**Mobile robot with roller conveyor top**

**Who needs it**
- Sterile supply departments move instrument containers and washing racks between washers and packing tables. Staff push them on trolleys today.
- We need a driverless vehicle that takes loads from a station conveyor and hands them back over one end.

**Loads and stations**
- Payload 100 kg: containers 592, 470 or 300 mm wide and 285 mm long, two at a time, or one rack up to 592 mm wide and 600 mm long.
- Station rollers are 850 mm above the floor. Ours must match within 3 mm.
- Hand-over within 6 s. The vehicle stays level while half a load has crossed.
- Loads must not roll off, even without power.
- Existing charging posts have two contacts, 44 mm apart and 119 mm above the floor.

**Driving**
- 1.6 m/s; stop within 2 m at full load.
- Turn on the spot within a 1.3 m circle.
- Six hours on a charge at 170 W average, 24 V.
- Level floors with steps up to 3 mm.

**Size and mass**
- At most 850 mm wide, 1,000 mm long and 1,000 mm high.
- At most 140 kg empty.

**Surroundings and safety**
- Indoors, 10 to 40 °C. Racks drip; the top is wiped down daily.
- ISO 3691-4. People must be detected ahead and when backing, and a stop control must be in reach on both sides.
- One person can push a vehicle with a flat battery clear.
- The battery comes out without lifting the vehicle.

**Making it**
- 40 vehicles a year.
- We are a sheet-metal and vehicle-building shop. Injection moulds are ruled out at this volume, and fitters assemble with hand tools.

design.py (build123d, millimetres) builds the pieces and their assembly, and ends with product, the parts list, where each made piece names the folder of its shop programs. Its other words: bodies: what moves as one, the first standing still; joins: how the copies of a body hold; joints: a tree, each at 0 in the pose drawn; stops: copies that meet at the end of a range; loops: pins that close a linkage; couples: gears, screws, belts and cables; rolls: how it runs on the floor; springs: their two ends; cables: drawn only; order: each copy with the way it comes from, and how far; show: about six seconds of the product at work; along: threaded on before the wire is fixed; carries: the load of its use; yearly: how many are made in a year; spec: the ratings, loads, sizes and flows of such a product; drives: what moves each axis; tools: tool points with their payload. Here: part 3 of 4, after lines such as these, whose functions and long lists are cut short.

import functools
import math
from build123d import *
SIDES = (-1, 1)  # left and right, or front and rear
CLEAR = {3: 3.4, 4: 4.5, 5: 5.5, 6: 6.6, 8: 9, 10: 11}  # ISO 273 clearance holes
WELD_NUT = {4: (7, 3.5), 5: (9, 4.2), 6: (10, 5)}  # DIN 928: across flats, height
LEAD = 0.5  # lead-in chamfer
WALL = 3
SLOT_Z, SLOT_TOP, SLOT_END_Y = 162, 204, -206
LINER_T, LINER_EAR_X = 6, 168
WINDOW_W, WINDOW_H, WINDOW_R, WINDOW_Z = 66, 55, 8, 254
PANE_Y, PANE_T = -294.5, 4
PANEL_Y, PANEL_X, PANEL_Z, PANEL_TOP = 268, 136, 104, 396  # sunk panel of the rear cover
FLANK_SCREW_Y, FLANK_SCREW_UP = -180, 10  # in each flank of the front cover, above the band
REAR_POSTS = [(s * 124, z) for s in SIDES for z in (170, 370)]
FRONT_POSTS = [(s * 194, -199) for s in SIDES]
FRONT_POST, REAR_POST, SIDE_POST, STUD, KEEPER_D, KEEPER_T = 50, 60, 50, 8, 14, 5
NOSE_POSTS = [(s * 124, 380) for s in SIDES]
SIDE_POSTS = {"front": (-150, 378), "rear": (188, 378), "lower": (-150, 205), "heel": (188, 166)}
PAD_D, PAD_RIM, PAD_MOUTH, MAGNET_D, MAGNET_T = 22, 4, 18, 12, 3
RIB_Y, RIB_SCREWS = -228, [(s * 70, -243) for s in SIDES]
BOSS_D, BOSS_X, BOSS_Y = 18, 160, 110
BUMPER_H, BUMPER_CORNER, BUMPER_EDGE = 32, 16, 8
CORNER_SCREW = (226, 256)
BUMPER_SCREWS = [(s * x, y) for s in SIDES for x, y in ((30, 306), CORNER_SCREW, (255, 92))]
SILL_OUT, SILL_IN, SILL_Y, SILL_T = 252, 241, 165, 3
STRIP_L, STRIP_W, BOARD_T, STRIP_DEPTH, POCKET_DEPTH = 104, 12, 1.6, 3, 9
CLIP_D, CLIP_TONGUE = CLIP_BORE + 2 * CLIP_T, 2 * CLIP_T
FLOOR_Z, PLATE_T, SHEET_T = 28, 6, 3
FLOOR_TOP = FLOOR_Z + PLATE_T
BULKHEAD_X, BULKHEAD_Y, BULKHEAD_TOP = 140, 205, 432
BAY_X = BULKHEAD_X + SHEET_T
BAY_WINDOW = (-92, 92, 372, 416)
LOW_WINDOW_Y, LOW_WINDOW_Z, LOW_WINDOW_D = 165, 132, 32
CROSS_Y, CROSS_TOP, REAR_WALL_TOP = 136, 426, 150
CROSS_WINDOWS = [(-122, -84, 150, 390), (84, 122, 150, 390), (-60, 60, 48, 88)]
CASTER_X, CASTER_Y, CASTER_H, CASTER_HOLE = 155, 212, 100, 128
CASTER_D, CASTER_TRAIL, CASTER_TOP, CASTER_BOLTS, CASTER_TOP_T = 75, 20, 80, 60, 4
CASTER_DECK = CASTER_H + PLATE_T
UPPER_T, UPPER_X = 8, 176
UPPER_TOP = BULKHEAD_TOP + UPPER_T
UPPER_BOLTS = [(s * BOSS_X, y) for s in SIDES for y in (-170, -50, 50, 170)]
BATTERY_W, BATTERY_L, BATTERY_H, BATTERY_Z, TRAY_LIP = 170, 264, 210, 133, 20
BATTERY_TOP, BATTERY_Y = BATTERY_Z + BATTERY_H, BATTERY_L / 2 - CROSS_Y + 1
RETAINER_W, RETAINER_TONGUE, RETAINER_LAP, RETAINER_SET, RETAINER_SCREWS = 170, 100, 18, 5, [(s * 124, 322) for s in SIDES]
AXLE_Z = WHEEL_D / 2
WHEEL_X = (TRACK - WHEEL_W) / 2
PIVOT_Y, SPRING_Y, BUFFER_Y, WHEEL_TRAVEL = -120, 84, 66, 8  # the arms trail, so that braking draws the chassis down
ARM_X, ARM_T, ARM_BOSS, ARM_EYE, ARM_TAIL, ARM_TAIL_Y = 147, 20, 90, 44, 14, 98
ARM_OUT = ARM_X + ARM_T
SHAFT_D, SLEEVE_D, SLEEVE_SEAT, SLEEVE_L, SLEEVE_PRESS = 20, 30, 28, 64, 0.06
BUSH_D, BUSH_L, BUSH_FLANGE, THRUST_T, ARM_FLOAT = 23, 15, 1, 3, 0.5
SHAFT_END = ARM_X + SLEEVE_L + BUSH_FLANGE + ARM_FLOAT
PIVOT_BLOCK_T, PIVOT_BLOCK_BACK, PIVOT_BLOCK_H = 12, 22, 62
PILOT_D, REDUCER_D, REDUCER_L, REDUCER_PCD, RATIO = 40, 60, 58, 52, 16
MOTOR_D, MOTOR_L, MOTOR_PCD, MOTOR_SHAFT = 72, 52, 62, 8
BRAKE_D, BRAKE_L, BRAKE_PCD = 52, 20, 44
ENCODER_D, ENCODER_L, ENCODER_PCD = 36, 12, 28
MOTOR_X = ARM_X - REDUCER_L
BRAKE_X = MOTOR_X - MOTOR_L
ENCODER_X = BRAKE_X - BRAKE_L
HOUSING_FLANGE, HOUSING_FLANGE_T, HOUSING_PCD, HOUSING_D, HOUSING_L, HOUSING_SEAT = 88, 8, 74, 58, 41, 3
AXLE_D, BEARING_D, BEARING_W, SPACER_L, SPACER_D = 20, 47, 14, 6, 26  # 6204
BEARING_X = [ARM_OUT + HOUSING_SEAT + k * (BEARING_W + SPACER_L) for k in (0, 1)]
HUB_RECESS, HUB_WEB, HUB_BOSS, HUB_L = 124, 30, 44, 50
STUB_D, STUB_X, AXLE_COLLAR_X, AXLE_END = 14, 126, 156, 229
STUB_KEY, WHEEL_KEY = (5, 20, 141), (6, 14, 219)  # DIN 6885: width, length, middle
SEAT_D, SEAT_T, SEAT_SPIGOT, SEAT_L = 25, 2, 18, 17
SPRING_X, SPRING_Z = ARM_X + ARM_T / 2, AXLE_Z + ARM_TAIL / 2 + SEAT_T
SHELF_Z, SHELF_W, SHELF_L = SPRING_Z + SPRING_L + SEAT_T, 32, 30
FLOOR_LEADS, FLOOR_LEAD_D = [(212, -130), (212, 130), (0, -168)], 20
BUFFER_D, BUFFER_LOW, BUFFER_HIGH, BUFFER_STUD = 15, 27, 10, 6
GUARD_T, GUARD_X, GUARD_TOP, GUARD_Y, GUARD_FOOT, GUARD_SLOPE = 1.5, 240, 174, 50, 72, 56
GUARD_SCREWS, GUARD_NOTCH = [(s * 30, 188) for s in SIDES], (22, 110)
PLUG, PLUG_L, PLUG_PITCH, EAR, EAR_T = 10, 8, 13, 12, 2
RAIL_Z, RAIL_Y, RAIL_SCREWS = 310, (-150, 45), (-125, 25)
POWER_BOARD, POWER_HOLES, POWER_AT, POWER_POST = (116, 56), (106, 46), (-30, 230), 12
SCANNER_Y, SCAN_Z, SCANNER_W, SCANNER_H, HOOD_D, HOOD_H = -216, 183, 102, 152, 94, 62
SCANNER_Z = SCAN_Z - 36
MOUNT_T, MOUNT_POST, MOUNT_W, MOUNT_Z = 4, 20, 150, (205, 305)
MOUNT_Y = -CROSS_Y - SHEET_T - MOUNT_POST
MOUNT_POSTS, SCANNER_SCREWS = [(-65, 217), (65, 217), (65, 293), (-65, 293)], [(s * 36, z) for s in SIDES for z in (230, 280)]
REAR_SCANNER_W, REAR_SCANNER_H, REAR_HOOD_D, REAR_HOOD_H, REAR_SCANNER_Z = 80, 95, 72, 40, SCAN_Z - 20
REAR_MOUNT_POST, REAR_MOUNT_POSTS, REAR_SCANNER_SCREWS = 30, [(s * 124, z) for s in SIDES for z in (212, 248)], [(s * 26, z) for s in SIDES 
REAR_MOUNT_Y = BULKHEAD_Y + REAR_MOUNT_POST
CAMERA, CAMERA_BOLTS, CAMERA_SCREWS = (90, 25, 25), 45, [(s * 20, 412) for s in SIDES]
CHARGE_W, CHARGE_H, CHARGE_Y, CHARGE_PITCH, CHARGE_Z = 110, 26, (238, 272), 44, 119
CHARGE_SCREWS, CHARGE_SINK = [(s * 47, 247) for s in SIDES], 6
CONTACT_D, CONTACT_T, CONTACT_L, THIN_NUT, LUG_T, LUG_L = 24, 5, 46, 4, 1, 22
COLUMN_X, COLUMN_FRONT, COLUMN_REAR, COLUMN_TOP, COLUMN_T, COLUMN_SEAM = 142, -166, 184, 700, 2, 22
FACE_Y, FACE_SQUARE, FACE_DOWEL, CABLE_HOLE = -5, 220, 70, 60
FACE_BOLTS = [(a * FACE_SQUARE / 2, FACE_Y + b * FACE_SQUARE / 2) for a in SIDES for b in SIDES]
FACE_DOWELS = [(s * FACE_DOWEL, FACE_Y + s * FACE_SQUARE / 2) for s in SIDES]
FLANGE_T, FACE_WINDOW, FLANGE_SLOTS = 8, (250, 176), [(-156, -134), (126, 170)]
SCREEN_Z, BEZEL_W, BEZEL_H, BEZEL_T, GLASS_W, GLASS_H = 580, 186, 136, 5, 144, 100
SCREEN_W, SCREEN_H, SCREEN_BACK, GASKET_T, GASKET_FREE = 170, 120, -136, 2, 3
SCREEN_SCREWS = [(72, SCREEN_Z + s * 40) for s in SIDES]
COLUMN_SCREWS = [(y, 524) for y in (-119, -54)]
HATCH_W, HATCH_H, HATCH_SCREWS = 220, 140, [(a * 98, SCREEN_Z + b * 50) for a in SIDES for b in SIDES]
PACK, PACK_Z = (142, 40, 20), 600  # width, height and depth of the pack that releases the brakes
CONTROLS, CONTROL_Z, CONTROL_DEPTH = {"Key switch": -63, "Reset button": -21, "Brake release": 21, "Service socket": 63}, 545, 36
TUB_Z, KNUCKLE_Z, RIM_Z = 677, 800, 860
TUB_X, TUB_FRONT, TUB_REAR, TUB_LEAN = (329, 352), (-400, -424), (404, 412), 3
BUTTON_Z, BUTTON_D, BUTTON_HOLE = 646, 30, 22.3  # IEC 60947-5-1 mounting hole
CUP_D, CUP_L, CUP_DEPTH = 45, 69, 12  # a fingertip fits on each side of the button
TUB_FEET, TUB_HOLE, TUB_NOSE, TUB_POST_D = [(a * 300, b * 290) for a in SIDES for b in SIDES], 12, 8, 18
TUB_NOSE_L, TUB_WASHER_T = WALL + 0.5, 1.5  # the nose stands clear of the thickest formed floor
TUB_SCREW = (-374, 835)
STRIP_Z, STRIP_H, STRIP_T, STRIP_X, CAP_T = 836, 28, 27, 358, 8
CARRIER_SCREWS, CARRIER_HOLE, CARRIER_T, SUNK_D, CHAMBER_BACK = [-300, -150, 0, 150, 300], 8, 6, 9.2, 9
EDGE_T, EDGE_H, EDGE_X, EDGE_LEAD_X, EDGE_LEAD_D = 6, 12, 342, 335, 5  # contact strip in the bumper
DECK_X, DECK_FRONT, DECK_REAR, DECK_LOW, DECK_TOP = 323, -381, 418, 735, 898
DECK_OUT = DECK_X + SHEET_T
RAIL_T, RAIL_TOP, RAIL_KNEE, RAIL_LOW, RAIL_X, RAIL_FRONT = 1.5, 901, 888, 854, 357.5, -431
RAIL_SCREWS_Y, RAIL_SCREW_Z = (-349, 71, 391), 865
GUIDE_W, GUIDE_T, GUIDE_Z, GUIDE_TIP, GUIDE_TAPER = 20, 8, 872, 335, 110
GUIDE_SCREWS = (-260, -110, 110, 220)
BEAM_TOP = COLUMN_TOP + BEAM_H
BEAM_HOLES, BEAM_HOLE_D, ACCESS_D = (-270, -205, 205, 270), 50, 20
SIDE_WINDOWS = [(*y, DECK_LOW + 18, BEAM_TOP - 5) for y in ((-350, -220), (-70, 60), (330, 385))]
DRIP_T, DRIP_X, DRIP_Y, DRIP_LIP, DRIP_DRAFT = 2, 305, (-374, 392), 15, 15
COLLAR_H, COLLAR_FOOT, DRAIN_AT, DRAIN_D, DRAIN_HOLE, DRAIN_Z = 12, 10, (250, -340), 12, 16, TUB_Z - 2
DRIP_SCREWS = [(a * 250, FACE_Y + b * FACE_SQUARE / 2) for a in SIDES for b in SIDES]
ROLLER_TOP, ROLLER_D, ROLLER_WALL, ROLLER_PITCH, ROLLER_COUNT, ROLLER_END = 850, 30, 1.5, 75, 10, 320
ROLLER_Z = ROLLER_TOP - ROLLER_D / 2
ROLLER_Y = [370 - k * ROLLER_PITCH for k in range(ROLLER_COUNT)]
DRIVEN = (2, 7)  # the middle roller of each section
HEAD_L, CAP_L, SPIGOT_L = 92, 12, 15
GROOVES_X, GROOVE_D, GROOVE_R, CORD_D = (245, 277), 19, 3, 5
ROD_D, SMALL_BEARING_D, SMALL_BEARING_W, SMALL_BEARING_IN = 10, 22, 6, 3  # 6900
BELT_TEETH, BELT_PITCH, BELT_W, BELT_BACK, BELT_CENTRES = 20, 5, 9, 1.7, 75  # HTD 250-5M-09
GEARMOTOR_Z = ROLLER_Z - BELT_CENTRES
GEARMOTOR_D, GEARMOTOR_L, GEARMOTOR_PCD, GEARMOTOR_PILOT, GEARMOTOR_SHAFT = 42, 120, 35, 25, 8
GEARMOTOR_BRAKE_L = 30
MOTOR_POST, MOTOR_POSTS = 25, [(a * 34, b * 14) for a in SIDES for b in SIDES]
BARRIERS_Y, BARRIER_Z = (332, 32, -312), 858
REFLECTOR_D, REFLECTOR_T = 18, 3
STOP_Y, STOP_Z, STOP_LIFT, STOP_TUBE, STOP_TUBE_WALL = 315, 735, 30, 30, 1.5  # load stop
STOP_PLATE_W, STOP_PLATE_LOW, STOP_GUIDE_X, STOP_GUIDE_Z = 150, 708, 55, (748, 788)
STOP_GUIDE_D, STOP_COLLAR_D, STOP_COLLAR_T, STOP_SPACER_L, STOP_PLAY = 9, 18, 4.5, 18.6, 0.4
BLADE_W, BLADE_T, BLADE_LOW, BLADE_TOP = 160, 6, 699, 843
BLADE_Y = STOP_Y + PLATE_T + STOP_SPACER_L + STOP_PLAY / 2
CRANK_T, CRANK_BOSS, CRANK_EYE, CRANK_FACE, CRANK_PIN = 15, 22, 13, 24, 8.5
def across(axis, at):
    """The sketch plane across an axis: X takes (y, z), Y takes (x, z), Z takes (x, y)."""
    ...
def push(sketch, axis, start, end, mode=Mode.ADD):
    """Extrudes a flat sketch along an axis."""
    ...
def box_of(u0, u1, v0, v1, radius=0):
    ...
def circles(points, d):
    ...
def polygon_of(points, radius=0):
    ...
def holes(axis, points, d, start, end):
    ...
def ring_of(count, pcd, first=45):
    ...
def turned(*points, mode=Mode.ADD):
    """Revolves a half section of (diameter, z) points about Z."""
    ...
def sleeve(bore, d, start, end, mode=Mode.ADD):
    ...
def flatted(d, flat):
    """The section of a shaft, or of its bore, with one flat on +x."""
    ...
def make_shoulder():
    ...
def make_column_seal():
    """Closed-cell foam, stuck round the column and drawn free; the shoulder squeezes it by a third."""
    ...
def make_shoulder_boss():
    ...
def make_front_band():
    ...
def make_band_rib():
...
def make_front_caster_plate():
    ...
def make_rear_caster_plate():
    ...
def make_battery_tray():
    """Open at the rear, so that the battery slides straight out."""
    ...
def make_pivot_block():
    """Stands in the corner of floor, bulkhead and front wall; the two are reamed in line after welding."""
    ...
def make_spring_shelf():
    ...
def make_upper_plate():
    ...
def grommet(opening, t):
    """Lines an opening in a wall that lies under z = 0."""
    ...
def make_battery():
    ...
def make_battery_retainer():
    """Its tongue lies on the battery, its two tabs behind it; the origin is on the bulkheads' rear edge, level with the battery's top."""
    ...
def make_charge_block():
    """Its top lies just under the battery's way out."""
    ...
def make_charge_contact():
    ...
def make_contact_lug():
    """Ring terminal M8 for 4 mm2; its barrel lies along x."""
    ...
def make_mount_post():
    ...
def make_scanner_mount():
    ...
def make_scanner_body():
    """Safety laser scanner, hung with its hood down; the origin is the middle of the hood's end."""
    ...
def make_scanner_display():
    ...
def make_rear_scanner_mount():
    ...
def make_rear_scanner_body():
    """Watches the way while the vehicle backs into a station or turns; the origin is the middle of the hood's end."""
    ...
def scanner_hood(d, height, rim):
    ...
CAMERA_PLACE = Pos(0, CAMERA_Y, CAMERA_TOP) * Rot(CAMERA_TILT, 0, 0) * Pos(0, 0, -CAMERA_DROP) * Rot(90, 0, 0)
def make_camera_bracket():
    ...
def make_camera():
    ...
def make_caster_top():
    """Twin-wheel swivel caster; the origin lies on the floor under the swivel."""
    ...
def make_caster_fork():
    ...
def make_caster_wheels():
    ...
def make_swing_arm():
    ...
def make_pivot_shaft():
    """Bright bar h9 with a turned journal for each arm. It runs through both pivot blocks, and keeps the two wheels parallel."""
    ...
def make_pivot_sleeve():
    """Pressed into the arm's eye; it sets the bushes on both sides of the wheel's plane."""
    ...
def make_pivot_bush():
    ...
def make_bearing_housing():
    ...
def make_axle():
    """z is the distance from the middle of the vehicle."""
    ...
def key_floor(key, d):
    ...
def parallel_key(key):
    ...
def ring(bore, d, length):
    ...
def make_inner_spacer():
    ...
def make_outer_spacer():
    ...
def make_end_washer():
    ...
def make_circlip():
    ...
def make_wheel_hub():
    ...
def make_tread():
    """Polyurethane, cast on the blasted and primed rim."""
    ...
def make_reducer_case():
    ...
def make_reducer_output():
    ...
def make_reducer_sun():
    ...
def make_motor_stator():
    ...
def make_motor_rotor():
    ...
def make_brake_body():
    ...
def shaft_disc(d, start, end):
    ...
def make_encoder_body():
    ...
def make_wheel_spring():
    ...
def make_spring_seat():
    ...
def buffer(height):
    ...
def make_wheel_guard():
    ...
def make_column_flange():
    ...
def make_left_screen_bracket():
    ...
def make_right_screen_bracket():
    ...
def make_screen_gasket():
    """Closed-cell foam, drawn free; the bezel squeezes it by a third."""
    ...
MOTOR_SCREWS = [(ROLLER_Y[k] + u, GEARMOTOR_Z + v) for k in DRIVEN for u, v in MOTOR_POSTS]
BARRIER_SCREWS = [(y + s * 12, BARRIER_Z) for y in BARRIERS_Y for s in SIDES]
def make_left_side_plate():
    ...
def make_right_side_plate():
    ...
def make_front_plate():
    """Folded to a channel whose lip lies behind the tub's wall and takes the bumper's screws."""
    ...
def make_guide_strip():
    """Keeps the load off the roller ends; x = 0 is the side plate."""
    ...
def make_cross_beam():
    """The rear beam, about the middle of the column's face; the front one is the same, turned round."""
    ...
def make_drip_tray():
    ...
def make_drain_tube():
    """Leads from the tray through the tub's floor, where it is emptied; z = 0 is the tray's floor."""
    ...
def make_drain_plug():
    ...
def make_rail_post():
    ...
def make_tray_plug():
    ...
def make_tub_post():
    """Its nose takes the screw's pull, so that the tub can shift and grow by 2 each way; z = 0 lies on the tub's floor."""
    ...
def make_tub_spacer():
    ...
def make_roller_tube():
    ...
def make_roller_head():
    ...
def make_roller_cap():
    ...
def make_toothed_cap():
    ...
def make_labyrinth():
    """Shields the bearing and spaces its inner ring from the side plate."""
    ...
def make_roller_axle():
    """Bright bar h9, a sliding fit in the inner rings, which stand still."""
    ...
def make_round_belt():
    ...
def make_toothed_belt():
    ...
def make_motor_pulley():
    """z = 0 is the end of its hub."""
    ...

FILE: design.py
def gearmotor_holes(t):
    holes("Z", [(0, 0)], GEARMOTOR_PILOT, 0, t)
    holes("Z", ring_of(4, GEARMOTOR_PCD), CLEAR[4], 0, t)


def make_motor_plate():
    with BuildPart() as plate:
        push(box_of(-25, 25, -44, 44, 6), "Z", 0, SHEET_T)
        gearmotor_holes(SHEET_T)
        holes("Z", [(v, u) for u, v in MOTOR_POSTS], CLEAR[5], 0, SHEET_T)
    return plate.part


def gearmotor_case(length):
    with BuildPart() as case:
        turned((0, -length), (GEARMOTOR_D - 3, -length), (GEARMOTOR_D, 2 - length), (GEARMOTOR_D, -52), (GEARMOTOR_D - 2, -52), (GEARMOTOR_D - 2, -50),
               (GEARMOTOR_D, -50), (GEARMOTOR_D, 0), (GEARMOTOR_PILOT - 0.02, 0), (GEARMOTOR_PILOT - 0.02, 2), (GEARMOTOR_SHAFT + 0.06, 2), (GEARMOTOR_SHAFT + 0.06, -15), (0, -15))
        push(box_of(-6, 6, -97, -83), "Y", -27, -18)  # socket
        holes("Z", ring_of(4, GEARMOTOR_PCD), 4, -8, 0)
    return case.part


def make_gearmotor_shaft():
    with BuildPart() as shaft:
        push(circles([(0, 0)], GEARMOTOR_SHAFT), "Z", -15, 5)
        push(flatted(GEARMOTOR_SHAFT, 0.5), "Z", 5, 24)
    return shaft.part


def make_light_barrier():
    with BuildPart() as barrier:
        push(box_of(-16, 16, -10, 10, 2), "Z", 0, 11)
        push(circles([(0, 0)], 8), "Z", -1.5, 0)
        holes("Z", [(s * 12, 0) for s in SIDES], CLEAR[3], 0, 11)
    return barrier.part


# Load stop. A crank slides the blade up to its dead centre, where it stays without power; the load pushes across the slide, into the guides.
# Plate, blade and crank have their origin on the actuator's axis, z along it and y pointing down.
STOP_GUIDES = [(s * STOP_GUIDE_X, STOP_Z - z) for s in SIDES for z in STOP_GUIDE_Z]
STOP_GUIDE_L = STOP_SPACER_L + BLADE_T + STOP_PLAY


def make_stop_tube():
    with BuildPart() as tube:
        with BuildSketch(across("X", -DECK_OUT)):
            RectangleRounded(STOP_TUBE, STOP_TUBE, 2 * STOP_TUBE_WALL)
            RectangleRounded(STOP_TUBE - 2 * STOP_TUBE_WALL, STOP_TUBE - 2 * STOP_TUBE_WALL, STOP_TUBE_WALL, mode=Mode.SUBTRACT)
        extrude(amount=2 * DECK_OUT)
    return tube.part


def make_stop_plate():
    with BuildPart() as plate:
        push(box_of(-STOP_PLATE_W / 2, STOP_PLATE_W / 2, STOP_Z - BEAM_TOP + 1, STOP_Z - STOP_PLATE_LOW, 5), "Z", 0, PLATE_T)
        gearmotor_holes(PLATE_T)
        holes("Z", STOP_GUIDES, 5, 0, PLATE_T)
    return plate.part


def make_stop_blade():
    top, bottom = STOP_Z - STOP_GUIDE_Z[1] - 1, STOP_Z - STOP_GUIDE_Z[0] + STOP_LIFT + 1  # the slots leave 1 over the stroke at each end
    with BuildPart() as blade:
        with BuildSketch():
            add(box_of(-BLADE_W / 2, BLADE_W / 2, STOP_Z - BLADE_TOP, STOP_Z - BLADE_LOW, 8))
            with Locations(*((s * STOP_GUIDE_X, (top + bottom) / 2) for s in SIDES)):
                SlotCenterToCenter(bottom - top, STOP_GUIDE_D + 0.8, rotation=90, mode=Mode.SUBTRACT)
            with Locations((0, STOP_LIFT / 2)):
                SlotCenterToCenter(STOP_LIFT + 2, CRANK_PIN + 0.6, mode=Mode.SUBTRACT)
        extrude(amount=BLADE_T)
    return blade.part


def make_stop_guide():
    """z = 0 stands on the plate."""
    top = STOP_GUIDE_L + STOP_COLLAR_T
    with BuildPart() as guide:
        turned((5.3, 0), (STOP_GUIDE_D - 2 * LEAD, 0), (STOP_GUIDE_D, LEAD), (STOP_GUIDE_D, STOP_GUIDE_L), (STOP_COLLAR_D, STOP_GUIDE_L), (STOP_COLLAR_D, top), (5.3, top))
    return guide.part


def make_stop_spacer():
    return ring(STOP_GUIDE_D + 0.2, STOP_COLLAR_D, STOP_SPACER_L)


def make_stop_crank():
    throw = STOP_LIFT / 2
    lean = math.asin((CRANK_BOSS - CRANK_EYE) / 2 / throw)
    flank = [(d / 2 * math.cos(lean), y + d / 2 * math.sin(lean)) for d, y in ((CRANK_BOSS, 0), (CRANK_EYE, throw))]
    with BuildPart() as crank:
        with BuildSketch():
            Circle(CRANK_BOSS / 2)
            add(circles([(0, throw)], CRANK_EYE))
            add(polygon_of(flank + [(-x, y) for x, y in flank[::-1]]))
        extrude(amount=CRANK_T)
        holes("Z", [(0, 0)], GEARMOTOR_SHAFT, 0, CRANK_T)
        holes("Z", [(0, throw)], 5, 0, CRANK_T)
        holes("X", [(0, CRANK_T / 2)], 4, 0, CRANK_BOSS)
    return crank.part


def make_stop_button():
    """Mushroom button; z = 0 is the panel's face."""
    with BuildPart() as button:
        turned((0, -42), (21, -42), (21, -14), (22, -14), (22, 0), (28, 0), (28, 3), (20, 3), (20, 8), (BUTTON_D, 8), (BUTTON_D, 15), (BUTTON_D - 6, 17), (0, 18))
    return button.part


def make_button_nut():
    with BuildPart() as nut:
        with BuildSketch():
            RegularPolygon(15, 8)
            Circle(11, mode=Mode.SUBTRACT)
        extrude(amount=6)
    return nut.part


# Standard parts
HEADS = {"ISO4762": {3: (5.5, 3), 4: (7, 4), 5: (8.5, 5), 6: (10, 6), 8: (13, 8), 10: (16, 10)},
         "ISO10642": {4: (8.96, 2.48)}, "ISO7380": {3: (5.7, 1.65), 4: (7.6, 2.2), 5: (9.5, 2.75), 6: (10.5, 3.3), 8: (14, 4.4)}, "TAPPING": {2.9: (5.5, 2.2), 4.8: (9.1, 3.6)}}
PITCH = {3: 0.5, 4: 0.7, 5: 0.8, 6: 1, 8: 1.25, 10: 1.5, 22: 1}
FLATS = {4: 7, 5: 8, 6: 10, 8: 13}


def hexagon(flats):
    with BuildSketch() as sketch:
        RegularPolygon(flats / 2, 6, major_radius=False)
    return sketch.sketch


@functools.cache
def screw(kind, d, length):
    head, height = HEADS[kind][d]
    top = [(head, height)] if kind == "ISO4762" else [(head, 0.15 * height), (0.85 * head, 0.55 * height), (0.5 * head, height)]
    with BuildPart() as part:
        turned((0, -length), (d, -length), (d, 0), (head, 0), *top, (0, height))
        push(hexagon(0.62 * d), "Z", 0.4 * height, height, Mode.SUBTRACT)
    return part.part


def sunk_screw(d, length):
    head, height = HEADS["ISO10642"][d]
    with BuildPart() as part:
        turned((0, -length), (d, -length), (d, -height), (head, 0), (0, 0))
        push(hexagon(0.62 * d), "Z", -0.6 * height, 0, Mode.SUBTRACT)
    return part.part


def rod(d, start, end):
    with BuildPart() as part:
        push(circles([(0, 0)], d), "Z", start, end)
    return part.part


def insert():
    with BuildPart() as part:
        sleeve(4, 5, -8, 0)
    return part.part


def nut(d, height):
    with BuildPart() as part:
        push(hexagon(FLATS[d]), "Z", 0, height)
        holes("Z", [(0, 0)], d, 0, height)
    return part.part


def weld_nut(d):
    flats, height = WELD_NUT[d]
    with BuildPart() as part:
        push(box_of(-flats / 2, flats / 2, -flats / 2, flats / 2, 1), "Z", 0, height)
        holes("Z", [(0, 0)], d, 0, height)
    return part.part


def keeper():
    """Steel disc on a stud, for a magnet to hold to."""
    with BuildPart() as part:
        turned((0, -STUD), (5, -STUD), (5, 0), (KEEPER_D, 0), (KEEPER_D, KEEPER_T), (0, KEEPER_T))
    return part.part


def post(d, length, stud):
    """Hexagon spacer with a stud below z = 0 and a thread in its top."""
    with BuildPart() as part:
        push(hexagon(FLATS[d]), "Z", 0, length)
        push(circles([(0, 0)], d), "Z", -stud, 0)
        holes("Z", [(0, 0)], d, length - 12, length)
    return part.part


# Places
def facing(way, *point):
    """A place whose z points along an axis, such as "-X"."""
    return Pos(*point) * {"+X": Rot(0, 90, 0), "-X": Rot(0, -90, 0), "+Y": Rot(-90, 0, 0), "-Y": Rot(90, 0, 0), "+Z": Rot(0, 0, 0), "-Z": Rot(180, 0, 0)}[way]


def outward(side, x, y, z):
    return facing("+X" if side > 0 else "-X", side * x, y, z)


def on_axles(x, *points, flip=False):
    """Places on the left and then the right drive unit, x from the middle of the vehicle."""
    units = [Pos(0, 0, AXLE_Z) * Rot(0, turn, 0) * Rot(0, 90, 0) for turn in (180, 0)]
    return [unit * Pos(*point, x) * Rot(0, 180 * flip, 0) for unit in units for point in points or [(0, 0)]]


def on_rollers(x, side=1, which=range(ROLLER_COUNT)):
    return [outward(side, x, ROLLER_Y[k], ROLLER_Z) for k in which]


def put(places, piece):
    return [place * piece for place in places]


HERE = [Location()]
IDLE = [k for k in range(ROLLER_COUNT) if k not in DRIVEN]
LINKS = [(k, k + 1, GROOVES_X[k % 2]) for k in range(ROLLER_COUNT - 1) if k != ROLLER_COUNT // 2 - 1]
BEARING_AT = ROLLER_END - SMALL_BEARING_IN - SMALL_BEARING_W
BELT_X = ROLLER_END - CAP_L / 2
GEARMOTORS = [outward(-1, DECK_X - MOTOR_POST - SHEET_T, ROLLER_Y[k], GEARMOTOR_Z) * Rot(0, 0, turn) for k, turn in zip(DRIVEN, (0, 180))]
STOP = Plane((0, STOP_Y, STOP_Z), (1, 0, 0), (0, 1, 0)).location
SHOULDER_BOSSES = [(a * BOSS_X, b * BOSS_Y) for a in SIDES for b in SIDES]
PADS = {name: Pos(BAY_X + SIDE_POST + KEEPER_T, y, z) for name, (y, z) in SIDE_POSTS.items()}
LEFT_PADS = {name: Pos(-BAY_X - SIDE_POST - KEEPER_T, y, z) for name, (y, z) in SIDE_POSTS.items()}
NOSE_PADS = [Pos(x, -BULKHEAD_Y - SIDE_POST - KEEPER_T, z) for x, z in NOSE_POSTS]
FLANK_LUGS = [flank_place(s) * Pos(0, 0, -WALL - 0.08) for s in SIDES]
COVER_POSTS = [outward(s, BAY_X, *p) for s in SIDES for p in SIDE_POSTS.values()] + [facing("-Y", x, -BULKHEAD_Y, z) for x, z in NOSE_POSTS]

LUGS = [Plane((s * CHARGE_PITCH / 2, CHARGE_Y[0] - THIN_NUT, CHARGE_Z), (s, 0, 0), (0, -1, 0)).location for s in SIDES]
SCREEN = facing("-Y", 0, COLUMN_FRONT - GASKET_T, SCREEN_Z)
STRIP = Pos(0, tub_at(TUB_FRONT, STRIP_Z), STRIP_Z) * Rot(TUB_LEAN, 0, 180)
CUPS = [cup_place(s) for s in SIDES]
BARRIERS = [Plane((-DECK_OUT, y, BARRIER_Z), (0, -1, 0), (-1, 0, 0)).location for y in BARRIERS_Y]
POWER = on_wall(1, *POWER_AT) * Pos(0, 0, POWER_POST - SHEET_T)
SCANNER = Pos(0, SCANNER_Y, SCANNER_Z)
REAR_SCANNER = Pos(0, REAR_MOUNT_Y + MOUNT_T + REAR_SCANNER_W / 2, REAR_SCANNER_Z)
PACK_PLACE = facing("-Y", 0, COLUMN_REAR, PACK_Z)
CONTROL_PLACES = {name: facing("+Y", x, COLUMN_REAR + COLUMN_T, CONTROL_Z) for name, x in CONTROLS.items()}
PIVOT_BLOCKS = [Pos(s * (BULKHEAD_X - PIVOT_BLOCK_T / 2), PIVOT_Y, AXLE_Z) for s in SIDES]
SPRING_SEATS = [facing(way, s * SPRING_X, SPRING_Y, z) for way, z in (("+Z", SPRING_Z - SEAT_T), ("-Z", SHELF_Z)) for s in SIDES]


def either(name, places):
    """Each place, with the left or right copy that it lies on."""
    return [(f"{'Right' if place.position.X > 0 else 'Left'} {name}-1", place) for place in places]


def far_side(places, depth):
    return [place * Pos(0, 0, -depth) * Rot(180, 0, 0) for place in places]


# Sheet is too thin for a thread of one diameter, so each screw has a weld nut behind it. A row: thread, and each nut's sheet and place
WELD_NUTS = {
    "Module nut": (4, either("bulkhead", far_side(ear_screws("Wheel drive", "Computer", "Isolator", "Contactor"), EAR_T + SHEET_T))),
    "Chassis nut": (5, either("bulkhead", far_side(COVER_POSTS + [facing("+Y", x, BULKHEAD_Y, z) for x, z in REAR_POSTS + REAR_MOUNT_POSTS], SHEET_T))
                    + either("bulkhead", [on_wall(s, *p, inside=True) for s in SIDES for p in GUARD_SCREWS + [(y, RAIL_Z) for y in RAIL_SCREWS]])
                    + [("Front wall-1", facing("+Y", x, -CROSS_Y, z)) for x, z in CAMERA_SCREWS]),
    "Retainer nut": (6, either("bulkhead", [facing("-Y", x, BULKHEAD_Y - SHEET_T, z) for x, z in RETAINER_SCREWS])),
    "Stainless nut": (4, either("screen bracket", far_side([outward(s, COLUMN_X, *p) for s in SIDES for p in COLUMN_SCREWS], 2 * COLUMN_T))
                      + either("side plate", far_side([outward(s, DECK_OUT, *TUB_SCREW) for s in SIDES], SHEET_T))
                      + [(f"Cross beam-{1 + (place.position.Y < 0)}", place) for place in far_side(ear_screws(*DECK_MODULES), EAR_T + SHEET_T)
                         + far_side([Pos(*p, BEAM_TOP) for p in DRIP_SCREWS], SHEET_T)]
                      + [("Front plate-1", STRIP * facing("-Y", x, -WALL - SHEET_T - 0.05, 0)) for x in CARRIER_SCREWS]
                      + [("Rear casing-1", facing("-Y", x, COLUMN_REAR - COLUMN_T, z)) for x, z in HATCH_SCREWS]),
    "Motor plate nut": (5, [(f"Motor plate-{n}", motor * facing("-Z", v, u, 0)) for n, motor in enumerate(GEARMOTORS, 1) for u, v in MOTOR_POSTS])}


def weld_nuts(name):
    d, seats = WELD_NUTS[name]
    return put([place for _, place in seats], weld_nut(d))


if __name__ == "__main__":
    assembly = Compound(children=[
        Pos(0, 0, FLOOR_Z) * make_floor_plate(),  # Floor plate-1
        *put(HERE, make_left_bulkhead()),  # Left bulkhead
        *put(HERE, make_right_bulkhead()),  # Right bulkhead
        Pos(0, -CROSS_Y - SHEET_T, 0) * make_front_wall(),  # Front wall-1
        Pos(0, CROSS_Y, 0) * make_rear_wall(),  # Rear wall-1
        Pos(0, 0, CASTER_H) * make_front_caster_plate(),  # Front caster plate-1
        Pos(0, 0, CASTER_H) * make_rear_caster_plate(),  # Rear caster plate-1
        Pos(0, 0, BATTERY_Z - SHEET_T) * make_battery_tray(),  # Battery tray-1
        *put(PIVOT_BLOCKS, make_pivot_block()),  # Pivot block
        *put([Pos(s * SPRING_X, SPRING_Y, SHELF_Z) * Rot(0, 0, 90 - 90 * s) for s in SIDES], make_spring_shelf()),  # Spring shelf
        *weld_nuts("Module nut"),  # Module nut
        *weld_nuts("Chassis nut"),  # Chassis nut
        *weld_nuts("Retainer nut"),  # Retainer nut
        Pos(0, 0, BULKHEAD_TOP) * make_upper_plate(),  # Upper plate-1
        *put([Pos(*p, UPPER_TOP) for p in UPPER_BOLTS], screw("ISO4762", 8, 25)),  # Upper plate bolt
        *put([facing("-Z", *p, BULKHEAD_TOP - SHEET_T) for p in UPPER_BOLTS], nut(8, 9.2)),  # Upper plate nut

        *put([Pos(*p, 0) for p in CASTERS], make_caster_top()),  # Caster top
        *put([Pos(*p, 0) for p in CASTERS], make_caster_fork()),  # Caster fork
        *put([facing("+X", x, y + CASTER_TRAIL, CASTER_D / 2) for x, y in CASTERS], make_caster_wheels()),  # Caster wheels
        *put([facing("-Z", *p, CASTER_H - CASTER_TOP_T) for p in CASTER_SCREWS], screw("ISO4762", 6, 10)),  # Caster screw

        *put(on_axles(ARM_X), make_swing_arm()),  # Swing arm
        facing("+X", 0, PIVOT_Y, AXLE_Z) * make_pivot_shaft(),  # Pivot shaft-1
        *put([block * facing("+Y", 0, SHAFT_D / 2 + 12, 0) for block in PIVOT_BLOCKS], rod(6, -12, 0)),  # Shaft set screw
        *put(on_axles(BAY_X, (0, PIVOT_Y)), ring(21, 37, THRUST_T)),  # Pivot washer
        *put(on_axles(ARM_X, (0, PIVOT_Y)), make_pivot_sleeve()),  # Pivot sleeve
        *put(on_axles(ARM_X + SLEEVE_L, (0, PIVOT_Y)) + on_axles(ARM_X, (0, PIVOT_Y), flip=True), make_pivot_bush()),  # Pivot bush
        *put(on_axles(MOTOR_X), make_reducer_case()),  # Reducer case
        *put(on_axles(MOTOR_X), make_reducer_output()),  # Reducer output
        *put(on_axles(MOTOR_X), make_reducer_sun()),  # Reducer sun
        *put(on_axles(ARM_OUT - 6, *ring_of(4, REDUCER_PCD, 0)), screw("ISO4762", 5, 20)),  # Reducer screw
        *put(on_axles(BRAKE_X), make_motor_stator()),  # Motor stator
        *put(on_axles(BRAKE_X), make_motor_rotor()),  # Motor rotor
        *put(on_axles(BRAKE_X, *ring_of(4, MOTOR_PCD), flip=True), screw("ISO4762", 4, 60)),  # Motor screw
        *put(on_axles(ENCODER_X), make_brake_body()),  # Brake body
        *put(on_axles(ENCODER_X), shaft_disc(36, 12.1, BRAKE_L - 0.1)),  # Brake disc
        *put(on_axles(ENCODER_X, *ring_of(3, BRAKE_PCD, 90), flip=True), screw("ISO4762", 3, 25)),  # Brake screw
        *put(on_axles(ENCODER_X - ENCODER_L), make_encoder_body()),  # Encoder body
        *put(on_axles(ENCODER_X - ENCODER_L), shaft_disc(20, 4, 9)),  # Encoder disc
        *put(on_axles(ENCODER_X - ENCODER_L, *ring_of(2, ENCODER_PCD, 0), flip=True), screw("ISO7380", 3, 16)),  # Encoder screw
        *put(on_axles(ARM_OUT), make_bearing_housing()),  # Bearing housing
        *put(on_axles(ARM_OUT + HOUSING_FLANGE_T, *ring_of(4, HOUSING_PCD)), screw("ISO4762", 6, 20)),  # Housing screw
        *put(on_axles(BEARING_X[0]) + on_axles(BEARING_X[1]), ring(29.2, BEARING_D, BEARING_W)),  # Wheel bearing outer
        *put(on_axles(BEARING_X[0]) + on_axles(BEARING_X[1]), ring(AXLE_D, 28.6, BEARING_W)),  # Wheel bearing inner
        *put(on_axles(BEARING_X[0] + BEARING_W), make_outer_spacer()),  # Outer spacer
        *put(on_axles(BEARING_X[0] + BEARING_W) + on_axles(BEARING_X[1] + BEARING_W), make_inner_spacer()),  # Inner spacer
        *put(on_axles(BEARING_X[1] + BEARING_W), make_circlip()),  # Circlip
        *put(on_axles(0), make_axle()),  # Axle
        *put(on_axles(STUB_KEY[2], (key_floor(STUB_KEY, STUB_D), 0)), parallel_key(STUB_KEY)),  # Reducer key
        *put(on_axles(WHEEL_KEY[2], (key_floor(WHEEL_KEY, AXLE_D), 0)), parallel_key(WHEEL_KEY)),  # Wheel key
        *put(on_axles(WHEEL_X), make_wheel_hub()),  # Wheel hub
        *put(on_axles(WHEEL_X), make_tread()),  # Tread
        *put(on_axles(WHEEL_X + HUB_L) + on_axles(SHAFT_END, (0, PIVOT_Y)), make_end_washer()),  # End washer
        *put(on_axles(WHEEL_X + HUB_L + 3) + on_axles(SHAFT_END + 3, (0, PIVOT_Y)), screw("ISO7380", 8, 20)),  # End screw
        *put([Pos(s * SPRING_X, SPRING_Y, SPRING_Z) for s in SIDES], make_wheel_spring()),  # Wheel spring
        *put(SPRING_SEATS, make_spring_seat()),  # Spring seat
        *put([facing("-Z", s * SPRING_X, SPRING_Y, AXLE_Z - ARM_TAIL / 2) for s in SIDES], screw("ISO4762", 6, 25)),  # Lower seat screw
        *put([Pos(s * SPRING_X, SPRING_Y, SHELF_Z + PLATE_T) for s in SIDES], screw("ISO7380", 6, 16)),  # Upper seat screw
        *put([Pos(s * SPRING_X, BUFFER_Y, FLOOR_TOP) for s in SIDES], buffer(BUFFER_LOW)),  # Lower buffer
        *put([seat * Pos(0, 0, SEAT_L) for seat in SPRING_SEATS[2:]], buffer(BUFFER_HIGH)),  # Upper buffer
        *put([Rot(0, 0, 180), Rot(0, 0, 0)], make_wheel_guard()),  # Wheel guard
        *put([outward(s, BAY_X + GUARD_T, *p) for s in SIDES for p in GUARD_SCREWS], screw("ISO7380", 5, 10)),  # Guard screw

        *put([Pos(0, 0, FLOOR_TOP) * Rot(0, 0, turn) for turn in (180, 0)], make_bumper_half()),  # Bumper half
        *put(clip_places(), make_lead_clip()),  # Lead clip
        *put([facing("-Z", s * x, s * y, FLOOR_Z - (CLIP_TONGUE if (abs(x), y) == CORNER_SCREW else 0)) for s in SIDES for x, y in BUMPER_SCREWS],
             screw("TAPPING", 4.8, 22)),  # Bumper screw
        *put([Pos(0, 0, FLOOR_TOP + BUMPER_H) * Rot(0, 0, turn) for turn in (180, 0)], make_cover_sill()),  # Cover sill
        *put([Pos(s * x, y, FLOOR_TOP + BUMPER_H + SILL_T) for s in SIDES for x, y in sill_screws()], screw("TAPPING", 2.9, 13)),  # Sill screw
        *put(light_places(), make_light_diffuser()),  # Light diffuser
        *put([p * Pos(0, 0, BOARD_T - STRIP_DEPTH) * Rot(0, 180, 0) for p in light_places()], make_light_board()),  # Light board
        *put(light_screws(), screw("ISO7380", 3, 18)),  # Light screw

        *put([Pos(*p, FLOOR_TOP) for p in FLOOR_LEADS], grommet(circles([(0, 0)], FLOOR_LEAD_D), PLATE_T)),  # Floor grommet
        *put([outward(s, BAY_X, t * LOW_WINDOW_Y, LOW_WINDOW_Z) for s in SIDES for t in SIDES], grommet(circles([(0, 0)], LOW_WINDOW_D), SHEET_T)),  # Bay grommet
        *put([on_wall(s, 0, 0) for s in SIDES], grommet(box_of(*BAY_WINDOW, 12), SHEET_T)),  # Window guard
        *put([facing("-Y", x, -CROSS_Y - SHEET_T, 0) for x in (0, CROSS_WINDOWS[1][0] - CROSS_WINDOWS[0][0])], grommet(box_of(*CROSS_WINDOWS[0], 12), SHEET_T)),  # Wall guard
        facing("-Y", 0, -CROSS_Y - SHEET_T, 0) * grommet(box_of(*CROSS_WINDOWS[2], 12), SHEET_T),  # Low guard-1
        Plane((-DECK_X, 0, 0), (0, 1, 0), (1, 0, 0)).location * grommet(box_of(*SIDE_WINDOWS[1], 12), SHEET_T),  # Deck guard-1
        *put([on_beam(s, x) for s in (1, -1) for x in BEAM_HOLES[1:3]], grommet(circles([(0, 0)], BEAM_HOLE_D), SHEET_T)),  # Beam grommet
        Pos(0, FACE_Y, UPPER_TOP) * grommet(circles([(0, 0)], CABLE_HOLE), UPPER_T),  # Column grommet-1
        Pos(0, BATTERY_Y, BATTERY_Z) * make_battery(),  # Battery-1
        Pos(0, BULKHEAD_Y, BATTERY_TOP) * make_battery_retainer(),  # Battery retainer-1
        *put([facing("+Y", x, BULKHEAD_Y + SHEET_T, z) for x, z in RETAINER_SCREWS], screw("ISO4762", 6, 12)),  # Retainer screw
        Pos(0, CHARGE_Y[0], CASTER_DECK) * make_charge_block(),  # Charge block-1
        *put([Pos(*p, CASTER_DECK + CHARGE_H - CHARGE_SINK) for p in CHARGE_SCREWS], screw("ISO4762", 5, 25)),  # Charge block screw
        *put([facing("+Y", s * CHARGE_PITCH / 2, CHARGE_Y[1], CHARGE_Z) for s in SIDES], make_charge_contact()),  # Charge contact
        *put([lug * Pos(0, 0, z) for z in (-THIN_NUT, LUG_T) for lug in LUGS], nut(8, THIN_NUT)),  # Contact nut
        *put(LUGS, make_contact_lug()),  # Contact lug
        *put([on_wall(s, 0, RAIL_Z) * Rot(0, 0, 90 - 90 * s) for s in SIDES], make_top_hat_rail()),  # Top hat rail
        *put([outward(s, BAY_X + 1, y, RAIL_Z) for s in SIDES for y in RAIL_SCREWS], screw("ISO7380", 5, 10)),  # Top hat screw
        *put(MODULE_PLACES["Computer"], module("Computer")),  # Computer
        *put(MODULE_PLACES["Safety controller"], module("Safety controller")),  # Safety controller
        *put(MODULE_PLACES["Network switch"], module("Network switch")),  # Network switch
        *put(MODULE_PLACES["Radio"], module("Radio")),  # Radio
        *put(MODULE_PLACES["Converter"], module("Converter")),  # Converter
        *put(MODULE_PLACES["Fuse block"], module("Fuse block")),  # Fuse block
        *put(MODULE_PLACES["Light driver"], module("Light driver")),  # Light driver
        *put(MODULE_PLACES["Isolator"], module("Isolator")),  # Isolator
        *put(MODULE_PLACES["Contactor"], module("Contactor")),  # Contactor
        *put(MODULE_PLACES["Wheel drive"], module("Wheel drive")),  # Wheel drive
        *put(MODULE_PLACES["Gyro"], module("Gyro")),  # Gyro
        *put(MODULE_PLACES["Sounder"], module("Sounder")),  # Sounder
        *put(MODULE_PLACES["Magnet sensor"], module("Magnet sensor")),  # Magnet sensor
        *put(ear_screws("Wheel drive", "Computer", "Isolator", "Contactor", "Gyro", "Sounder", "Magnet sensor"), screw("ISO4762", 4, 10)),  # Module screw
        POWER * make_power_board(),  # Power board-1
        *put([POWER * Pos(*p, -POWER_POST) for p in power_holes()], ring(3, 4.2, POWER_POST)),  # Board standoff
        *put([POWER * Pos(*p, BOARD_T) for p in power_holes()], screw("ISO7380", 3, 8)),  # Board screw
        Pos(0, MOUNT_Y, 0) * make_scanner_mount(),  # Scanner mount-1
        *put([facing("-Y", x, MOUNT_Y + MOUNT_POST, z) for x, z in MOUNT_POSTS], make_mount_post()),  # Mount post
        *put([facing("-Y", x, MOUNT_Y - MOUNT_T, z) for x, z in MOUNT_POSTS], screw("ISO4762", 5, 12)),  # Mount screw
        SCANNER * make_scanner_body(),  # Scanner body-1
        SCANNER * scanner_hood(HOOD_D, HOOD_H, 14),  # Scanner hood-1
        facing("-Y", 0, 2 * SCANNER_Y - MOUNT_Y + MOUNT_T + 1, WINDOW_Z) * make_scanner_display(),  # Scanner display-1
        *put([facing("+Y", x, MOUNT_Y, z) for x, z in SCANNER_SCREWS], screw("ISO4762", 5, 12)),  # Scanner screw
        Pos(0, REAR_MOUNT_Y, 0) * make_rear_scanner_mount(),  # Rear scanner mount-1
        *put([facing("+Y", x, BULKHEAD_Y, z) for x, z in REAR_MOUNT_POSTS], post(5, REAR_MOUNT_POST, STUD)),  # Rear mount post
        *put([facing("+Y", x, REAR_MOUNT_Y + MOUNT_T, z) for x, z in REAR_MOUNT_POSTS], screw("ISO4762", 5, 12)),  # Rear mount screw
        REAR_SCANNER * make_rear_scanner_body(),  # Rear scanner body-1
        REAR_SCANNER * scanner_hood(REAR_HOOD_D, REAR_HOOD_H, 6),  # Rear scanner hood-1
        *put([facing("-Y", x, REAR_MOUNT_Y, z) for x, z in REAR_SCANNER_SCREWS], screw("ISO4762", 5, 12)),  # Rear scanner screw
        *put(HERE, make_camera_bracket()),  # Camera bracket
        *put([facing("-Y", x, -CROSS_Y - 2 * SHEET_T, z) for x, z in CAMERA_SCREWS], screw("ISO4762", 5, 12)),  # Camera bracket screw
        CAMERA_PLACE * make_camera(),  # Camera-1
        *put([CAMERA_PLACE * facing("-Z", s * CAMERA_BOLTS / 2, 0, -SHEET_T) for s in SIDES], screw("ISO4762", 3, 8)),  # Camera screw

        *put(HERE, make_front_band()),  # Front band
        Pos(0, 0, CASTER_DECK) * make_band_rib(),  # Band rib-1
        *put([Pos(*p, CASTER_DECK + LINER_T) for p in RIB_SCREWS], screw("ISO7380", 5, 12)),  # Band screw
        *put(FLANK_LUGS, make_flank_lug()),  # Flank lug
        *put([lug * Pos(0, FLANK_SCREW_UP, 0) for lug in FLANK_LUGS], insert()),  # Lug insert
        *put([flank_place(s) * Pos(0, FLANK_SCREW_UP, 0) for s in SIDES], screw("ISO7380", 4, 10)),  # Flank screw
        *put(HERE, make_front_cover()),  # Front cover
        Pos(0, 0, SLOT_Z - LINER_T) * make_lower_liner(),  # Lower liner-1
        Pos(0, 0, SLOT_TOP) * make_upper_liner(),  # Upper liner-1
        facing("+Y", 0, PANE_Y, WINDOW_Z) * make_window_pane(),  # Window pane-1
        *put([Pos(*p, CASTER_DECK) for p in FRONT_POSTS], post(5, FRONT_POST, 6)),  # Front post
        *put([Pos(*p, SLOT_Z) for p in FRONT_POSTS], screw("ISO7380", 5, 16)),  # Front cover screw
        *put(HERE, make_side_cover()),  # Side cover
        PADS["front"] * make_front_pad(),  # Front pad-1
        PADS["rear"] * make_rear_pad(),  # Rear pad-1
        PADS["lower"] * make_lower_pad(),  # Lower pad-1
        PADS["heel"] * make_heel_pad(),  # Heel pad-1
        *put(HERE, make_left_side_cover()),  # Left side cover
        LEFT_PADS["front"] * make_left_front_pad(),  # Left front pad-1
        LEFT_PADS["rear"] * make_left_rear_pad(),  # Left rear pad-1
        LEFT_PADS["lower"] * make_left_lower_pad(),  # Left lower pad-1
        LEFT_PADS["heel"] * make_left_heel_pad(),  # Left heel pad-1
        NOSE_PADS[0] * make_left_nose_pad(),  # Left nose pad-1
        NOSE_PADS[1] * make_right_nose_pad(),  # Right nose pad-1
        *put([pad * Rot(0, 90, 0) for pad in PADS.values()] + [pad * Rot(90, 0, 0) for pad in NOSE_PADS] + [pad * Rot(0, -90, 0) for pad in LEFT_PADS.values()], rod(MAGNET_D, 0, MAGNET_T)),  # Cover magnet
        *put(COVER_POSTS, post(5, SIDE_POST, STUD)),  # Cover post
        *put([place * Pos(0, 0, SIDE_POST) for place in COVER_POSTS], keeper()),  # Magnet keeper
        *put(HERE, make_rear_cover()),  # Rear cover
        *put([facing("+Y", x, BULKHEAD_Y, z) for x, z in REAR_POSTS], post(5, REAR_POST, STUD)),  # Rear post
        *put([facing("+Y", x, PANEL_Y, z) for x, z in REAR_POSTS], screw("ISO7380", 5, 12)),  # Rear cover screw
        *put(HERE, make_shoulder()),  # Shoulder
        *put([Pos(x, y, UPPER_TOP) * Rot(0, 0, math.degrees(math.atan2(y, x))) for x, y in SHOULDER_BOSSES], make_shoulder_boss()),  # Shoulder boss
        *put([facing("-Z", *p, UPPER_TOP) for p in SHOULDER_BOSSES], insert()),  # Boss insert
        *put([facing("-Z", *p, BULKHEAD_TOP - SHEET_T) for p in SHOULDER_BOSSES], screw("ISO4762", 4, 20)),  # Shoulder screw

        *put([Pos(0, 0, z) for z in (UPPER_TOP, COLUMN_TOP - FLANGE_T)], make_column_flange()),  # Column flange
        *put(HERE, make_front_casing()),  # Front casing
        *put(HERE, make_rear_casing()),  # Rear casing
        *put([Pos(*p, z) for z in (UPPER_TOP - 6, COLUMN_TOP - FLANGE_T) for p in FACE_DOWELS], rod(8, 0, 12)),  # Column dowel
        *put([facing("-Z", *p, BULKHEAD_TOP) for p in FACE_BOLTS], screw("ISO4762", 8, 16)),  # Column bolt
        *put([Pos(*p, COLUMN_TOP + SHEET_T) for p in FACE_BOLTS], screw("ISO4762", 8, 12)),  # Deck bolt
        SCREEN * make_touchscreen(),  # Touchscreen-1
        SCREEN * Pos(0, 0, BEZEL_T - 1) * make_screen_mask(),  # Screen mask-1
        SCREEN * Pos(0, 0, BEZEL_T - 1) * make_screen_glass(),  # Screen glass-1
        SCREEN * Pos(0, 0, -GASKET_T) * make_screen_gasket(),  # Screen gasket-1
        *put(HERE, make_left_screen_bracket()),  # Left screen bracket
        *put(HERE, make_right_screen_bracket()),  # Right screen bracket
        *put([outward(s, COLUMN_X, *p) for s in SIDES for p in COLUMN_SCREWS], screw("ISO7380", 4, 8)),  # Column screw
        *put([facing("+Y", s * x, SCREEN_BACK + COLUMN_T, z) for s in SIDES for x, z in SCREEN_SCREWS], screw("ISO4762", 4, 10)),  # Screen screw
        *put(HERE, make_column_seal()),  # Column seal
        Pos(0, COLUMN_REAR, 0) * make_service_hatch(),  # Service hatch-1
        *put([facing("+Y", x, COLUMN_REAR + COLUMN_T, z) for x, z in HATCH_SCREWS], screw("ISO7380", 4, 8)),  # Hatch screw
        CONTROL_PLACES["Key switch"] * control("Key switch"),  # Key switch-1
        CONTROL_PLACES["Reset button"] * control("Reset button"),  # Reset button-1
        CONTROL_PLACES["Brake release"] * control("Brake release"),  # Brake release-1
        CONTROL_PLACES["Service socket"] * control("Service socket"),  # Service socket-1
        PACK_PLACE * make_release_pack(),  # Release pack-1

        *put(HERE, make_left_side_plate()),  # Left side plate
        *put(HERE, make_right_side_plate()),  # Right side plate
        *put([Pos(0, FACE_Y, COLUMN_TOP) * Rot(0, 0, turn) for turn in (0, 180)], make_cross_beam()),  # Cross beam
        *put(HERE, make_front_plate()),  # Front plate
        *weld_nuts("Stainless nut"),  # Stainless nut
        *weld_nuts("Motor plate nut"),  # Motor plate nut
        *put([Pos(s * DECK_X, 0, GUIDE_Z) * Rot(0, 90 + 90 * s, 0) for s in SIDES], make_guide_strip()),  # Guide strip
        *put([outward(s, DECK_OUT, y, GUIDE_Z) for s in SIDES for y in GUIDE_SCREWS], screw("ISO7380", 4, 12)),  # Guide screw
        Pos(0, 0, BEAM_TOP) * make_drip_tray(),  # Drip tray-1
        *put([Pos(*p, BEAM_TOP + DRIP_T) for p in DRIP_SCREWS], screw("ISO7380", 4, 10)),  # Tray screw
        *put([Pos(*p, BEAM_TOP + DRIP_T) for p in FACE_BOLTS], make_tray_plug()),  # Tray plug
        Pos(*DRAIN_AT, BEAM_TOP + DRIP_T) * make_drain_tube(),  # Drain tube-1
        Pos(*DRAIN_AT, DRAIN_Z) * make_drain_plug(),  # Drain plug-1
        *put(on_rollers(CAP_L - ROLLER_END), make_roller_tube()),  # Roller tube
        *put(on_rollers(ROLLER_END - HEAD_L), make_roller_head()),  # Roller head
        *put(on_rollers(ROLLER_END - CAP_L, -1, IDLE), make_roller_cap()),  # Roller cap
        *put(on_rollers(ROLLER_END - CAP_L, -1, DRIVEN), make_toothed_cap()),  # Toothed cap
        *put(on_rollers(BEARING_AT, -1) + on_rollers(BEARING_AT), ring(14.4, SMALL_BEARING_D, SMALL_BEARING_W)),  # Roller bearing outer
        *put(on_rollers(BEARING_AT, -1) + on_rollers(BEARING_AT), ring(ROD_D, 13.8, SMALL_BEARING_W)),  # Roller bearing inner

        *put([p for s in SIDES for p in on_rollers(BEARING_AT + SMALL_BEARING_W, s)], make_labyrinth()),  # Labyrinth
        *put(on_rollers(0), make_roller_axle()),  # Roller axle
        *put(on_rollers(DECK_OUT, -1) + on_rollers(DECK_OUT), screw("ISO7380", 6, 12)),  # Roller screw
        *put([facing("+X", x, (ROLLER_Y[a] + ROLLER_Y[b]) / 2, ROLLER_Z) for a, b, x in LINKS], make_round_belt()),  # Round belt
        *put([facing("+X", -BELT_X, ROLLER_Y[k], ROLLER_Z - BELT_CENTRES / 2) for k in DRIVEN], make_toothed_belt()),  # Toothed belt
        *put(GEARMOTORS, gearmotor_case(GEARMOTOR_L + GEARMOTOR_BRAKE_L)),  # Gearmotor case
        *put(GEARMOTORS, make_gearmotor_shaft()),  # Gearmotor shaft
        *put(GEARMOTORS, make_motor_plate()),  # Motor plate
        *put([p * Pos(0, 0, 6.5) for p in GEARMOTORS], make_motor_pulley()),  # Motor pulley
        *put([p * facing("+X", 9.5, 0, 9.5) for p in GEARMOTORS], rod(4, -6, 0)),  # Pulley set screw
        *put([p * Pos(*hole, SHEET_T) for p in GEARMOTORS for hole in ring_of(4, GEARMOTOR_PCD)], screw("ISO7380", 4, 10)),  # Gearmotor screw
        *put([outward(-1, DECK_X - MOTOR_POST, *p) for p in MOTOR_SCREWS], post(5, MOTOR_POST, STUD)),  # Motor post
        *put([outward(-1, DECK_OUT, *p) for p in MOTOR_SCREWS], screw("ISO7380", 5, 12)),  # Motor post screw
        *put(MODULE_PLACES["Conveyor controller"], module("Conveyor controller")),  # Conveyor controller
        *put(MODULE_PLACES["Deck module"], module("Deck module")),  # Deck module
        *put(MODULE_PLACES["Deck connector"], module("Deck connector")),  # Deck connector
        *put(ear_screws(*DECK_MODULES), screw("ISO4762", 4, 10)),  # Deck module screw
        *put(BARRIERS, make_light_barrier()),  # Light barrier
        *put([outward(-1, DECK_OUT + 11, *p) for p in BARRIER_SCREWS], screw("ISO7380", 3, 14)),  # Barrier screw
        facing("-X", DECK_X, BARRIERS_Y[0], BARRIER_Z) * rod(REFLECTOR_D, 0, REFLECTOR_T),  # Reflector-1
        Pos(0, STOP_Y - STOP_TUBE / 2, BEAM_TOP - STOP_TUBE / 2) * make_stop_tube(),  # Stop tube-1
        STOP * make_stop_plate(),  # Stop plate-1
        STOP * gearmotor_case(GEARMOTOR_L),  # Stop actuator case-1
        STOP * make_gearmotor_shaft(),  # Stop actuator shaft-1
        *put([STOP * Pos(*hole, PLATE_T) for hole in ring_of(4, GEARMOTOR_PCD)], screw("ISO7380", 4, 12)),  # Stop actuator screw
        STOP * Pos(0, 0, CRANK_FACE - CRANK_T) * make_stop_crank(),  # Stop crank-1
        STOP * facing("+X", 11.5, 0, CRANK_FACE - CRANK_T / 2) * rod(4, -8, 0),  # Stop set screw-1
        STOP * Pos(0, STOP_LIFT / 2, CRANK_FACE) * screw("ISO4762", 5, 12),  # Crank pin-1
        STOP * Pos(0, 0, BLADE_Y - STOP_Y) * make_stop_blade(),  # Stop blade-1
        *put([STOP * Pos(*p, PLATE_T) for p in STOP_GUIDES], make_stop_spacer()),  # Stop spacer
        *put([STOP * Pos(*p, PLATE_T) for p in STOP_GUIDES], make_stop_guide()),  # Stop guide
        *put([STOP * Pos(*p, PLATE_T + STOP_GUIDE_L + STOP_COLLAR_T) for p in STOP_GUIDES], screw("ISO4762", 5, 35)),  # Stop guide screw

        *put(HERE, make_tub()),  # Tub
        *put([Pos(*p, TUB_Z + WALL) for p in TUB_FEET], make_tub_post()),  # Tub post
        *put([facing("-Z", *p, TUB_Z + WALL - TUB_NOSE_L) for p in TUB_FEET], ring(6.4, 24, TUB_WASHER_T)),  # Tub washer
        *put([facing("-Z", *p, TUB_Z + WALL - TUB_NOSE_L - TUB_WASHER_T) for p in TUB_FEET], screw("ISO7380", 6, 12)),  # Tub screw
        *put([Pos(s * DECK_OUT, *TUB_SCREW) * Rot(0, 0, 90 - 90 * s) for s in SIDES], make_tub_spacer()),  # Tub spacer
        *put([outward(s, tub_at(TUB_X, TUB_SCREW[1] + 3.8), *TUB_SCREW) for s in SIDES], screw("ISO7380", 4, 35)),  # Tub side screw
        *put(CUPS, make_button_cup()),  # Button cup
        *put([cup * Pos(0, 0, WALL - CUP_DEPTH) for cup in CUPS], make_stop_button()),  # Stop button
        *put([cup * Pos(0, 0, -CUP_DEPTH - 6) for cup in CUPS] + [p * Pos(0, 0, -COLUMN_T - 6) for p in CONTROL_PLACES.values()], make_button_nut()),  # Button nut
        STRIP * make_bumper_carrier(),  # Bumper carrier-1
        *put([STRIP * facing("+Y", x, CARRIER_T - 0.1, 0) for x in CARRIER_SCREWS], sunk_screw(4, 16)),  # Carrier screw
        STRIP * facing("-Y", -EDGE_LEAD_X, CARRIER_T, 0) * ring(EDGE_LEAD_D - 1, CARRIER_HOLE, 10),  # Bumper grommet-1
        STRIP * make_bumper_strip(),  # Bumper strip-1
        STRIP * make_contact_strip(),  # Contact strip-1
        *put([STRIP * Rot(0, turn, 0) * Pos(STRIP_X, 0, 0) for turn in (0, 180)], make_bumper_cap()),  # Bumper cap
        *put(HERE, make_left_rail()),  # Left rail
        *put(HERE, make_right_rail()),  # Right rail
        *put(HERE, make_front_rail()),  # Front rail
        *put([Pos(0, DECK_REAR - RAIL_T / 2, 0) * Rot(0, 0, turn) for turn in (180, 0)], make_rail_end()),  # Rail end
        *put([outward(s, DECK_OUT, y, RAIL_SCREW_Z) for s in SIDES for y in RAIL_SCREWS_Y], make_rail_post()),  # Rail post
        *put([outward(s, RAIL_X, y, RAIL_SCREW_Z) for s in SIDES for y in RAIL_SCREWS_Y], screw("ISO7380", 4, 10)),  # Rail screw
    ])


# The product
CREAM, BLACK, GLOSS, STEEL, CHASSIS, ALUMINIUM = "#e4d8c0 plastic", "#1b1b1c plastic", "#0b0c0e plastic", "stainless steel", "black paint", "aluminium"
S235, V2A, AL = "mild steel S235", "stainless steel 304", "aluminium 6061-T6"


def copies(name, *numbers):
    """copies("Pin", 3) is Pin-1 to Pin-3; copies("Pin", 2, 4) is Pin-2 to Pin-4."""
    first, last = numbers if len(numbers) == 2 else (1, *numbers)
    return [f"{name}-{k}" for k in range(first, last + 1)]


def made(material, finish, *names, **more):
    return {name: {"folder": name.lower().replace(" ", "_"), "material": material, "finish": finish, **more} for name in names}


def bought(what, finish, grams, *threads, material="aluminium"):
    return {"bought": what, "finish": finish, "material": material, "grams": grams, "threads": [t for group in threads for t in group]}


def tapped(d, points, start, end, male=False):
    return [{"male": male, "d": d, "pitch": PITCH[d], "from": [*p, start], "to": [*p, end]} for p in points]


def bought_post(d, length, stud):
    return bought(f"steel hexagon spacer M{d} x {length}, male and female", "zinc steel", round(0.0064 * FLATS[d] ** 2 * length),
                  tapped(d, [(0, 0)], 0, -stud, True), tapped(d, [(0, 0)], length, length - 12), material="steel")


def bought_weld_nut(name, material, finish):
    d = WELD_NUTS[name][0]
    return bought(f"square weld nut DIN 928 M{d}, {material}", finish, d - 3, tapped(d, [(0, 0)], 0, WELD_NUT[d][1]), material=material)


REDUCER = "planetary gearbox 60, two stages, 16:1, 44 Nm, keyed hollow output with lip seal"
MOTOR = "brushless motor 24 V 200 W, 0.64 Nm at 3000 rpm, 3600 rpm unloaded, with Hall sensors"
BRAKE = "spring-applied brake 24 V 6 W, 0.35 Nm"
ENCODER = "incremental encoder 5 V, 1024 lines, two independent channels"
CASTER = "twin-wheel swivel castor 75 mm, polyurethane, sealed races, 100 kg"
GEARMOTOR = "brushless motor 24 V 40 W with 24:1 gearhead, 125 rpm, 2 Nm, with Hall sensors and a spring-applied brake of 0.1 Nm"
ACTUATOR = "geared motor 24 V 10 W, 50:1, 60 rpm, 1 Nm, with position sensor"
SCANNER_NAME = "safety laser scanner 24 V 8 W, 270 degrees"
REAR_SCANNER_NAME = "compact safety laser scanner 24 V 4 W, 275 degrees"
SCREEN_NAME = "touch panel 7 inch, 24 V 10 W, Ethernet"
SCANNER_BACK = MOUNT_Y - MOUNT_T - SCANNER_Y
SCREEN_DEPTH = SCREEN_BACK - COLUMN_FRONT + GASKET_T
